Dog handlers and owners who work at a distance need a mouth-blown dog whistle whose pitch they can set to the note their own dog answers best. Dogs differ, so one whistle has to cover a wide range. Once found, the note must stay put while the whistle rides in a pocket with keys.

Commands are patterns of long and short blasts, often given with both hands busy, so the whistle must stay between the lips unaided. It meets saliva, rain, grit and pocket lint. The owner must be able to open it and clean it through without tools. It hangs from ordinary keys or a lanyard clip by a ring supplied with it.

We expect to sell 200,000 a year. It should look and feel like a bright, lasting object, at a factory cost that suits a small pet-shop item.

| Need | Target or limit |
|---|---|
| Pitch range | at least 5.5 to 12 kHz |
| Breath | sounds every note at 4 kPa or less |
| Fineness of setting | within 200 Hz at any note |
| Locking | by bare fingers; holds among keys |
| Length at any pitch, without ring | 80 mm at most |
| Width, without ring | 10 mm at most |
| Mass with ring | 20 g at most |
| Pull on the ring, along the whistle | 100 N |
| Force across the mouth end, held by the middle | 100 N |
| Push of a cleaning tool on anything fixed inside, either way | 50 N |
| Mouth and skin contact | lead-free where it enters the mouth; within the EU limits for skin contact |
| Factory cost | 1.50 euros at most |

# The design

**What the notes and the pocket ask for**

A closed air column sounds as a quarter wave. At 343 m/s, 12 kHz needs an effective length of 343/(4 × 12,000) = 7.1 mm, and 5.5 kHz needs 15.6 mm. The effective length must therefore change by about 8.5 mm. Breath at 4 kPa gives a jet of √(2 × 4000/1.2) = 82 m/s. The hard load cases are 100 N across the mouth, 100 N on the ring and 50 N on whatever shapes the jet.

**Design decisions**

1. **A closed chamber with a moving end.** A tube open at both ends is a half wave, 31 mm at 5.5 kHz. The extra 15.6 mm would take this whistle from 67 mm at that note to 83 mm, past the limit. A ring-shaped jet against a round edge also reaches these notes, but needs two concentric edges and a bridge between them. I use a flat jet across a side window.

2. **A screw sets the pitch.** Near the top, the note moves by about 13.3/6.45 = 2.1 kHz per mm, so 200 Hz is 0.1 mm. Fingers can't place a sliding piston that closely. A 0.5 mm pitch makes it 70 degrees of turn. The stroke is 10 mm, or 20 turns.

3. **The chamber runs from 2.4 to 12.4 mm,** measured from the jet's exit to the piston. I estimate that the window adds 4.05 mm at the short end and 4.75 mm at the long end. That gives 343/(4 × 6.45 mm) = 13.3 kHz and 343/(4 × 17.15 mm) = 5.0 kHz.

4. **A plug with a flat makes the windway.** A passage 0.5 mm high, 2.9 mm wide and over 4 mm long can't be drilled. A cylinder with one flat, pressed into a round seat, leaves it between the flat and the seat's roof, and seals everywhere else.

5. **Seat and chamber have different bores.** The seat is 4.7 mm and the chamber 4.3 mm. The step stops the plug, and it also lowers the chamber's roof. The jet lies 1.85 to 2.35 mm above the axis and the lip at 2.15 mm, close to its middle. One 4.7 mm bore throughout would put the lip at the jet's top edge.

6. **The plug stands 0.65 mm into the window.** This leaves 1.51 mm from its end to the crown of the lip. Frequency × distance / jet speed is then 13,300 × 0.00151/82 = 0.24. With the plug flush it would be 0.35, and I want to stay below about 0.3.

7. **The window slopes at 30 degrees.** Its floor stops 0.9 mm above the axis and leaves a section modulus of about 8 mm³. With 100 N at the mouth, 12.5 mm away, the stress is 1250/8 = 156 MPa. A 45 degree slope through the same lip would reach the axis and give about 250 MPa.

8. **Brass, in two grades.** A moulded plastic body would see the same 156 MPa, well beyond common moulding grades. Stainless steel would bear it but cuts slowly, which works against 1.50 euros. Body and plug are lead-free C260, with a yield near 310 MPa. Plunger and nut stay out of the mouth and are free-cutting C360. All are nickel plated.

9. **A slim barrel with raised grips.** A plain 10 mm barrel would weigh about 23 g by itself. The barrel is 7 mm, with a diamond-knurled collar of 8.4 mm for the holding hand. The mouthpiece has a waist of 6.3 mm between 8.4 mm rims, for the lips to hold; that it stays put unaided is to be tried.

10. **M5.5 × 0.5 thread.** M5 × 0.5 has a core of about 4.46 mm, which leaves only 0.08 mm a side for a stop step above the 4.3 mm chamber. Its nut wouldn't pass the 4.7 mm tail either. With M5.5, a 4.75 mm shoulder on the plunger meets the step before the piston reaches the lip; 0.9 mm remains. The wall over the thread is 0.75 mm.

11. **A jam nut locks it.** A set screw needs a tool, and a rubber friction ring leaves the thread's play. At a finger torque of 0.1 N m and a friction of 0.15, the nut clamps with 100/(0.08 + 0.45 + 0.46) = 101 N. It reaches the body at every setting.

12. **The tail is both handle and key eye.** The split ring gives leverage for tuning. There is no outward stop, so the plunger unscrews for cleaning. Rinsing must also clear the fixed 0.5 mm windway; that is untested. At the lowest note 11 threads and 2.2 mm of piston are still engaged.

**Making 200,000 a year**

- **Body:** bar lathe. Chamber and thread are cut in one chucking, so that the piston runs true. The core hole runs 1.5 mm past the thread for the tap. A second chucking bores and reams the seat from the mouth. One pass of an angle cutter makes the window, which is why it is flat and open at both sides. The lip is deburred, not rounded.
- **Plug:** turned and parted from rod drawn with the flat, so no flat is milled. Both ends are alike.
- **Plunger:** piston, shoulder, thread and tail in one chucking; then the eye is drilled and countersunk.
- **Lock nut:** drilled, tapped and parted from drawn ribbed rod, so it needs no knurling.
- **Plating:** 5 µm of electroless nickel, which also lines the bores. Threads are cut 6G and 6g to leave room for it. Its wear among keys, and rust on the steel ring, remain to be tested.
- **Bought:** split key ring, 18 mm outside, 1.2 mm wire, nickel-plated spring steel.

**Putting it together**

1. Wash the pieces and blow out the bores.
2. Press the bare plug in from the mouth to its step. The punch locates on the flat and the nest on the window, in line within 3 degrees. The nest bears behind the rim, so only the last push against the step loads the window.
3. Stress relieve body and plug at 260 °C for an hour, then polish and plate them as one.
4. Run the nut onto the plunger, and screw the plunger in to its stop.
5. Sound the whistle at both ends of its travel, then tighten the nut.
6. Wind the ring through the eye.

**Check against the brief**

| Target | Verdict |
|---|---|
| 5.5 to 12 kHz | To be tested; worked out as 5.0 to 13.3 kHz, with the top note down to 12.9 if the chamber comes out 0.2 mm too long |
| 4 kPa breath | To be tested; the top note needs a firm breath |
| 200 Hz setting | To be tested; 70 degrees of turn at the top, but locking takes up thread play, in the loosest 6G/6g pair 0.1 mm or about 200 Hz, so the ring must be drawn back while tuning, or the fit closed |
| Finger locking | 101 N of clamp at 0.1 N m; holding among keys to be tested, as some 5 N at the ring's far side could turn the plunger; a slip calls for a wider nut |
| 80 mm long | Met: 58.5 mm at the highest note, 68.5 mm at the lowest |
| 10 mm wide | Met: 8.7 mm, at the nut |
| 20 g | Met: 17.5 g |
| 100 N on the ring | To be tested; 20 MPa beside the eye, but about 0.318 × 100 × 8.4/(2 × 0.17) = 790 MPa in the ring's wire, and more since its ends are free; the maker must state a safe pull |
| 100 N across the mouth | To be tested; 156 MPa of bending at the window, against about 310, but the plug's press fit also stresses the wall next to it; the two together are still to be worked out |
| 50 N inside | To be tested; the step bears the inward push, and toward the mouth the loosest fit should hold about 240 N after stress relief |
| Lead, nickel | Lead-free by the grade: C260 has none added, 0.07% at most; the nickel bath must be specified lead-free too; nickel release to be tested |
| 1.50 euros | Not costed; served by brass bar work, drawn rod for plug and nut, and a stock ring |

**Trade-offs and open points**

- The plug's fit scatters from 0.014 to 0.044 mm; I would prefer 0.02 to 0.04. Over most of that range the wall at the seat yields in part. Brass under such stress can crack in ammonia, hence the stress relief. Samples need an ammonia test and a push-out test.
- Nothing keys the plug's flat to the window; the press tool alone lines it up.
- If the nut is left slack, the body can unscrew from the keys and be lost. This one stays open: it needs a catch that fingers can release, which isn't in the model yet.
- Seat and chamber are bored in different chuckings, so some run-out reaches the 0.5 mm jet; the seat's drawing still needs a closer limit for it than the general 0.2 mm.

design.py (build123d, millimetres) builds the pieces and their assembly, and ends with product, the parts list, where each made piece names the folder of its shop programs. Its other words: bodies: what moves as one, the first standing still; joins: how the copies of a body hold; joints: a tree, each at 0 in the pose drawn; after: joints that move first; holds_by: the pair that keeps a setting, or hand, or load; stops: copies that meet at the end of a range; order: each copy with the way it comes from, and how far; show: about six seconds of the product at work; stands: false if it is held, hung or bolted down; comes_out: pulls right out; slack: loose by nature, but captive; in_place: wound, tied or threaded where it sits; yearly: how many are made in a year; spec: the ratings, loads, sizes and flows of such a product; tolerances: datums, sizes and fits that matter, by piece.

FILE: design.py
"""Adjustable-pitch dog whistle. Every turned piece lies along X, with the mouth toward +X."""
from math import cos, pi, radians, sin, tan

from build123d import *


THREAD_D, PITCH = 5.5, 0.5  # tuning thread, ISO 261 M5.5 x 0.5
CORE_D = THREAD_D - PITCH
CREST_PLAY, FLANK_PLAY = 0.02, 0.06  # off the male thread's diameters: 6g in 6G as cut, so that each has room for its nickel
THREAD_SINK_D = 5.7
EDGE = 0.2

# Body, from its rear face
BODY_L, BARREL_D = 46.5, 7
COLLAR_X, COLLAR_L, COLLAR_D = 17, 3, 8.4
KNURL_TEETH, KNURL_ROWS, KNURL_DEPTH = 38, 6, 0.2  # 30 degree diamond of 0.6 pitch, rolled
KNURL_STEP = COLLAR_L / (KNURL_ROWS - 1)
RIM_X, RIM_L, RIM_D, RIM_ROUND = 34.2, 1.2, 8.4, 0.7
WAIST_R, BEAD_ANGLE = 13.5, 50  # the hollow for the lips, and where it meets the front bead
INLET_D, INLET_SINK_D = 4.8, 5.5
INLET_L = 8  # guides the plug to its seat
SEAT_D, SEAT_LEAD_ANGLE = 4.7, 15  # for the plug, reamed H7; its step down to the chamber is the plug's stop
BORE_D = 4.3  # air chamber, reamed H7; kept narrow so that its roof, the lip, lies in the middle of the jet
STEP_X = 18.5  # the plunger's stop; one diameter of thread is still engaged at the lowest note
TAP_L = STEP_X - 3 * PITCH
WINDOW_X, WINDOW_L, LIP_ANGLE = 34, 4.5, 30  # upright wall, length, slope
WINDOW_FLOOR = BARREL_D / 2 - WINDOW_L * tan(radians(LIP_ANGLE))

# Plug: both ends alike; pressed in bare, then stress relieved against season cracking and plated with the body
PLUG_PROUD = 0.65  # into the window: leaves a jet of 1.5 to the lip, short enough for the top note at 4 kPa
PLUG_X = WINDOW_X - PLUG_PROUD
PLUG_D, PLUG_L = SEAT_D + 0.035, 5  # js8 in H7: 0.014 to 0.044 tight, under the thick end of the mouthpiece
PLUG_LEAD, PLUG_LEAD_ANGLE = 0.7, 5
WINDWAY = 0.5  # height over the flat
FLAT_Z = SEAT_D / 2 - WINDWAY

# Lock nut
NUT_D, NUT_L = 8.7, 3.3
RIBS, RIB_DEPTH, RIB_LAND = 30, 0.3, 0.2

# Plunger, from the body's rear face when it is screwed in to its stop
CHAMBER_L, STROKE = 2.4, 10  # a quarter wave, to which the window adds 4 to 4.8: 13.3 down to 5 kHz
PISTON_X = PLUG_X - CHAMBER_L
PISTON_D = BORE_D - 0.09  # 0.06 to 0.09 of play once both are plated, which takes up the run-out to the thread
RELIEF_D, RELIEF_L = 3.8, 1.5  # lets the shoulder seat flat
SHOULDER_D = CORE_D - 0.25  # meets the step, and is the thread's run-out
THREAD_FROM, THREAD_TO = -NUT_L - PITCH, TAP_L - 2 * PITCH
CENTRE_D = 1.5  # centre hole in the piston's face
TAIL_X, TAIL_D, TAIL_CHAMFER = -12, 4.7, 0.3
EYE_X, EYE_D, EYE_SINK_D = -8.4, 2.8, 4.2

# Split ring
RING_D, WIRE_D = 18, 1.2  # stock size
COIL_GAP = 0.02
JOG_AT, JOG_ANGLE = 40, 22  # where the coils cross over, in degrees from the eye
RING_R = (RING_D - WIRE_D) / 2

AXIS_Z = NUT_D / 2
WINDOW_ROLL, EYE_ROLL, RING_DROOP, RING_SHIFT = -20, 12, 5.8, 0.4


def turned(outline):
    """Revolves an outline of (x, r) corners about X; (x, r, radius) ends an arc, hollow if negative."""
    corners = [(outline[0][0], 0), *outline, (outline[-1][0], 0)]
    with BuildPart() as part:
        with BuildSketch():
            with BuildLine():
                for start, end in zip(corners, corners[1:] + corners[:1]):
                    if len(end) == 3:
                        RadiusArc(start[:2], end[:2], end[2])
                    else:
                        Line(start[:2], end)
            make_face()
        revolve(axis=Axis.X)
    return part.part


def body_outline():
    """From the rear face: barrel, collar, barrel, rim, waist and bead."""
    barrel, collar, rim = BARREL_D / 2, COLLAR_D / 2, RIM_D / 2
    bevel, bead_x, bead_r = collar - barrel, BODY_L - RIM_ROUND, rim - RIM_ROUND
    crease = (bead_x - RIM_ROUND * sin(radians(BEAD_ANGLE)), bead_r + RIM_ROUND * cos(radians(BEAD_ANGLE)))
    return [(0, barrel - EDGE), (EDGE, barrel), (COLLAR_X - bevel, barrel), (COLLAR_X, collar),
            (COLLAR_X + COLLAR_L, collar), (COLLAR_X + COLLAR_L + bevel, barrel), (RIM_X, barrel),
            (RIM_X + RIM_ROUND, rim, RIM_ROUND), (RIM_X + RIM_L, rim), (*crease, -WAIST_R),
            (bead_x, rim, RIM_ROUND), (BODY_L, bead_r, RIM_ROUND)]


def inlet_outline():
    """From the plug's stop to the mouth: seat, lead-in, inlet and chamfer."""
    seat, inlet, sink, inlet_x = SEAT_D / 2, INLET_D / 2, INLET_SINK_D / 2, BODY_L - INLET_L
    lead = (inlet - seat) / tan(radians(SEAT_LEAD_ANGLE))
    return [(PLUG_X, seat), (inlet_x - lead, seat), (inlet_x, inlet), (BODY_L - sink + inlet, inlet), (BODY_L, sink)]


def knurl_grooves():
    """What the diamond knurl takes from the collar: a band, less staggered rows of pyramids."""
    root = COLLAR_D / 2 - KNURL_DEPTH
    long, wide = 0.95 * KNURL_STEP, 0.95 * pi * root / KNURL_TEETH  # half diagonals; the grooves have a narrow floor
    with BuildPart() as pyramid:
        with BuildSketch(Plane.XY.offset(root - 0.1 * KNURL_DEPTH)):
            Polygon((long, 0), (0, wide), (-long, 0), (0, -wide), align=None)
        extrude(amount=1.2 * KNURL_DEPTH, taper=45)
    with BuildPart() as grooves:
        with BuildSketch(Plane.YZ.offset(COLLAR_X - KNURL_STEP)):
            Circle(COLLAR_D)
            Circle(root, mode=Mode.SUBTRACT)
        extrude(amount=COLLAR_L + 2 * KNURL_STEP)
        with Locations(*(Pos(COLLAR_X + row * KNURL_STEP) * Rot(360 * (k + row / 2) / KNURL_TEETH, 0, 0)
                         for row in range(KNURL_ROWS) for k in range(KNURL_TEETH))):
            add(pyramid.part, mode=Mode.SUBTRACT)
    return grooves.part


def make_body():
    with BuildPart() as body:
        add(turned(body_outline()))
        # chamber, core hole with the stop step, and thread
        with Locations(Plane.ZY):
            Hole(BORE_D / 2)
            Hole(CORE_D / 2, STEP_X)
            CounterSinkHole(THREAD_D / 2, THREAD_SINK_D / 2, TAP_L, 90)
        add(turned(inlet_outline()), mode=Mode.SUBTRACT)
        # window: its slope meets the bore in the sharp lip
        with BuildSketch(Plane.XZ):
            Polygon((WINDOW_X, WINDOW_FLOOR), (WINDOW_X, BARREL_D / 2), (WINDOW_X - WINDOW_L, BARREL_D / 2), align=None)
        extrude(amount=BARREL_D, both=True, mode=Mode.SUBTRACT)
        add(knurl_grooves(), mode=Mode.SUBTRACT)
    return body.part


def plug_outline():
    """A sealing land between two lead-ins."""
    land = PLUG_D / 2
    tip = land - PLUG_LEAD * tan(radians(PLUG_LEAD_ANGLE))
    return [(0, tip), (PLUG_LEAD, land), (PLUG_L - PLUG_LEAD, land), (PLUG_L, tip)]


def make_plug():
    with BuildPart() as plug:
        add(turned(plug_outline()))
        split(bisect_by=Plane.XY.offset(FLAT_Z), keep=Keep.BOTTOM)  # floor of the windway
    return plug.part


def plunger_outline():
    """From the tail's end: tail, thread, stop shoulder, relief and piston."""
    tail, thread, shoulder, relief, piston = (d / 2 for d in (TAIL_D, THREAD_D, SHOULDER_D, RELIEF_D, PISTON_D))
    return [(TAIL_X, tail - TAIL_CHAMFER), (TAIL_X + TAIL_CHAMFER, tail), (THREAD_FROM, tail),
            (THREAD_FROM + thread - tail, thread), (THREAD_TO - thread + shoulder, thread), (THREAD_TO, shoulder),
            (STEP_X, shoulder), (STEP_X, relief), (STEP_X + RELIEF_L, relief), (STEP_X + RELIEF_L, piston),
            (PISTON_X - EDGE, piston), (PISTON_X, piston - EDGE)]


def make_plunger():
    with BuildPart() as plunger:
        add(turned(plunger_outline()))
        with Locations(Plane((PISTON_X, 0, 0), z_dir=(-1, 0, 0))):
            Cone(CENTRE_D / 2, 0, CENTRE_D / 2, align=(Align.CENTER, Align.CENTER, Align.MIN), mode=Mode.SUBTRACT)
        # eye for the split ring, countersunk from both sides
        with Locations(*(Plane((EYE_X, side * TAIL_D / 2, 0), z_dir=(0, side, 0)) for side in (1, -1))):
            CounterSinkHole(EYE_D / 2, EYE_SINK_D / 2, TAIL_D, 90)
    return plunger.part


def nut_section():
    """The drawn rod of the nut: straight ribs with a narrow land, between vee grooves."""
    crest, root = Vector(NUT_D / 2, 0), Vector(NUT_D / 2 - RIB_DEPTH, 0)
    step, half_land = 360 / RIBS, 180 * RIB_LAND / (pi * NUT_D)
    rib = [(crest, -half_land), (crest, half_land), (root, step / 2)]
    return [point.rotate(Axis.Z, k * step + angle) for k in range(RIBS) for point, angle in rib]


def make_lock_nut():
    with BuildPart() as nut:
        with BuildSketch(Plane.YZ):
            Polygon(*nut_section(), align=None)
        extrude(amount=NUT_L)
        with Locations(Plane.ZY, Plane.YZ.offset(NUT_L)):
            CounterSinkHole(THREAD_D / 2, THREAD_SINK_D / 2, NUT_L, 90)
    return nut.part


def make_split_ring():
    """Two flat coils, joined by a jog between the wire's ends."""
    with BuildLine() as coil:
        CenterArc((0, 0), RING_R, JOG_AT + JOG_ANGLE, 360 - JOG_ANGLE)
    lower, upper = (Pos(0, 0, side * (WIRE_D + COIL_GAP) / 2) * coil.edge() for side in (-1, 1))
    with BuildPart() as ring:
        with BuildLine() as path:
            add([lower, upper])
            Spline(lower @ 1, upper @ 0, tangents=(lower % 1, upper % 0))
        with BuildSketch(Plane(lower @ 0, z_dir=lower % 0)):
            Circle(WIRE_D / 2)
        sweep(path=path.wire())
    return ring.part


ON_AXIS = Location((0, 0, AXIS_Z))
BODY_AT = ON_AXIS * Rot(WINDOW_ROLL, 0, 0)
PLUNGER_AT = ON_AXIS * Rot(EYE_ROLL, 0, 0)
RING_AT = PLUNGER_AT * Pos(EYE_X, 0, 0) * Rot(0, -RING_DROOP, 0) * Pos(RING_SHIFT - RING_R, 0, 0)

if __name__ == "__main__":
    assembly = Compound(children=[
        BODY_AT * make_body(),  # Body-1
        BODY_AT * Location((PLUG_X, 0, 0)) * make_plug(),  # Plug-1
        PLUNGER_AT * make_plunger(),  # Plunger-1
        ON_AXIS * Location((-NUT_L, 0, 0)) * make_lock_nut(),  # Lock nut-1
        RING_AT * make_split_ring(),  # Split ring-1
    ])

BRASS = "brass C360"
MOUTH_BRASS = "brass C260"
PER_MM = 360 / PITCH  # degrees of turn
LOWEST_NOTE = STROKE * PER_MM
PLUNGER_OFF = (THREAD_TO - THREAD_FROM) * PER_MM  # no outward stop; it leaves its thread a nut's length sooner
NUT_BACK = NUT_L * PER_MM  # to the thread's last turn; beyond it the nut hangs loose on the tail, kept by the ring


def threads(male, start, end):
    return [{"male": male, "d": THREAD_D, "pitch": PITCH, "from": [start, 0, 0], "to": [end, 0, 0]}]


product = {
    "name": "Adjustable-pitch dog whistle",
    "yearly": 200000,
    "pieces": {
        "Body": {"folder": "body", "material": MOUTH_BRASS, "finish": "nickel", "threads": threads(False, 0, TAP_L)},
        "Plug": {"folder": "plug", "material": MOUTH_BRASS, "finish": "nickel"},
        "Plunger": {"folder": "plunger", "material": BRASS, "finish": "nickel", "threads": threads(True, THREAD_FROM, THREAD_TO)},
        "Lock nut": {"folder": "lock_nut", "material": BRASS, "finish": "nickel", "threads": threads(False, 0, NUT_L)},
        "Split ring": {"bought": f"split key ring {RING_D} x {WIRE_D}, nickel plated", "material": "spring steel", "finish": "nickel"},
    },
    "bodies": {"body": ["Body-1", "Plug-1"], "plunger": ["Plunger-1"], "nut": ["Lock nut-1"], "ring": ["Split ring-1"]},
    "joins": [["Plug-1", "Body-1", "press"]],
    "joints": [
        {"name": "tune", "type": "screw", "on": "body", "moves": "plunger", "at": [0, 0, AXIS_Z], "axis": [1, 0, 0], "pitch": PITCH,
         "range": [-PLUNGER_OFF, 0], "after": {"lock": -180}, "comes_out": True, "holds_by": ["Lock nut-1", "Body-1"]},
        # the nut jams against the body at any setting; its forward travel is given for the lowest note
        {"name": "lock", "type": "screw", "on": "plunger", "moves": "nut", "at": [0, 0, AXIS_Z], "axis": [1, 0, 0], "pitch": PITCH,
         "range": [-NUT_BACK, LOWEST_NOTE], "after": {"tune": -LOWEST_NOTE}, "holds_by": ["Lock nut-1", "Body-1"]},
        {"name": "swing", "type": "hinge", "on": "plunger", "moves": "ring", "at": [EYE_X, 0, AXIS_Z],
         "axis": [0, cos(radians(EYE_ROLL)), sin(radians(EYE_ROLL))], "slack": True},
    ],
    "stops": [{"joint": "tune", "at": 0, "between": ["Plunger-1", "Body-1"]},
              {"joint": "lock", "at": LOWEST_NOTE, "between": ["Lock nut-1", "Body-1"]}],
    "order": [
        {"put": ["Body-1"]},
        # the punch holds the plug by its flat; the nest, behind the rim, holds the body by its window: in line within 3 degrees
        {"put": ["Plug-1"], "from": [1, 0, 0], "travel": 15},
        {"group": "adjuster", "steps": [{"put": ["Plunger-1"]}, {"put": ["Lock nut-1"], "from": [-1, 0, 0], "travel": 14}]},
        {"put": ["@adjuster"], "from": [-1, 0, 0], "travel": 34},
        {"put": ["Split ring-1"], "in_place": "wound"},
    ],
    "show": [
        {"move": {"lock": -180}, "seconds": 0.6},
        {"move": {"tune": -LOWEST_NOTE}, "seconds": 3},
        {"move": {"lock": LOWEST_NOTE}, "seconds": 1.8},
        {"move": {"swing": 40}, "seconds": 0.6},
    ],
    "stands": False,  # held in the hand, or hung on keys
    "spec": {
        "grams": 17.5,
        "loads": [{"on": "Split ring-1", "newtons": 100, "way": [-1, 0, 0]},
                  {"on": "Plug-1", "newtons": 50, "way": [-1, 0, 0]},
                  {"on": "Plug-1", "newtons": 50, "way": [1, 0, 0]},  # toward the mouth, where only the fit holds it
                  {"joint": "lock", "newton_metres": 0.15}],
        # from the inlet to just inside the windway's mouth, which opens into the window
        "flows": [{"of": "air", "bar": 0.04, "in": [BODY_L - INLET_L / 2, 0, AXIS_Z], "bore": WINDWAY,
                   "out": list((BODY_AT * Pos(WINDOW_X + EDGE, 0, FLAT_Z + WINDWAY / 2)).position)}],
    },
    "tolerances": {  # before plating; threads 6G and 6g
        "Body": {"general": "ISO 2768-mK", "datums": [[0, 0, 2 * EDGE - BARREL_D / 2], [PISTON_X - 1, 0, -BORE_D / 2]],
                 "features": [{"at": [PISTON_X - 1, 0, -BORE_D / 2], "size": "H7", "ra": 0.8},
                              {"at": [TAP_L / 2, 0, -THREAD_D / 2], "position": 0.03},
                              {"at": [PLUG_X + PLUG_L / 2, 0, -SEAT_D / 2], "size": "H7", "ra": 0.8},
                              {"at": [BODY_L - INLET_L / 2, 0, -INLET_D / 2], "size": "JS10"},
                              {"at": [STEP_X, 0, -(BORE_D + CORE_D) / 4], "place": 0.05},
                              {"at": [PLUG_X, 0, -(BORE_D + SEAT_D) / 4], "place": 0.05},
                              {"at": [WINDOW_X - WINDOW_L + 1, 0, BARREL_D / 2 - tan(radians(LIP_ANGLE))], "place": 0.05}]},
        "Plug": {"general": "ISO 2768-fH", "datums": [[PLUG_L / 2, 0, -PLUG_D / 2], [0, 0, 0]],
                 "features": [{"at": [PLUG_L / 2, 0, -PLUG_D / 2], "size": "js8", "ra": 0.8},
                              {"at": [PLUG_L / 2, 0, FLAT_Z], "place": 0.05}]},
        "Plunger": {"general": "ISO 2768-mK", "datums": [[STEP_X, 0, (RELIEF_D + SHOULDER_D) / 4], [THREAD_TO / 2, 0, THREAD_D / 2]],
                    "features": [{"at": [PISTON_X - 1, 0, PISTON_D / 2], "size": "js8", "position": 0.03, "ra": 0.8},
                                 {"at": [PISTON_X, 0, 0], "place": 0.05}]},
        "Lock nut": {"general": "ISO 2768-mK", "datums": [[NUT_L, 0, (THREAD_D + NUT_D) / 4], [NUT_L / 2, 0, THREAD_D / 2]]},
    },
}
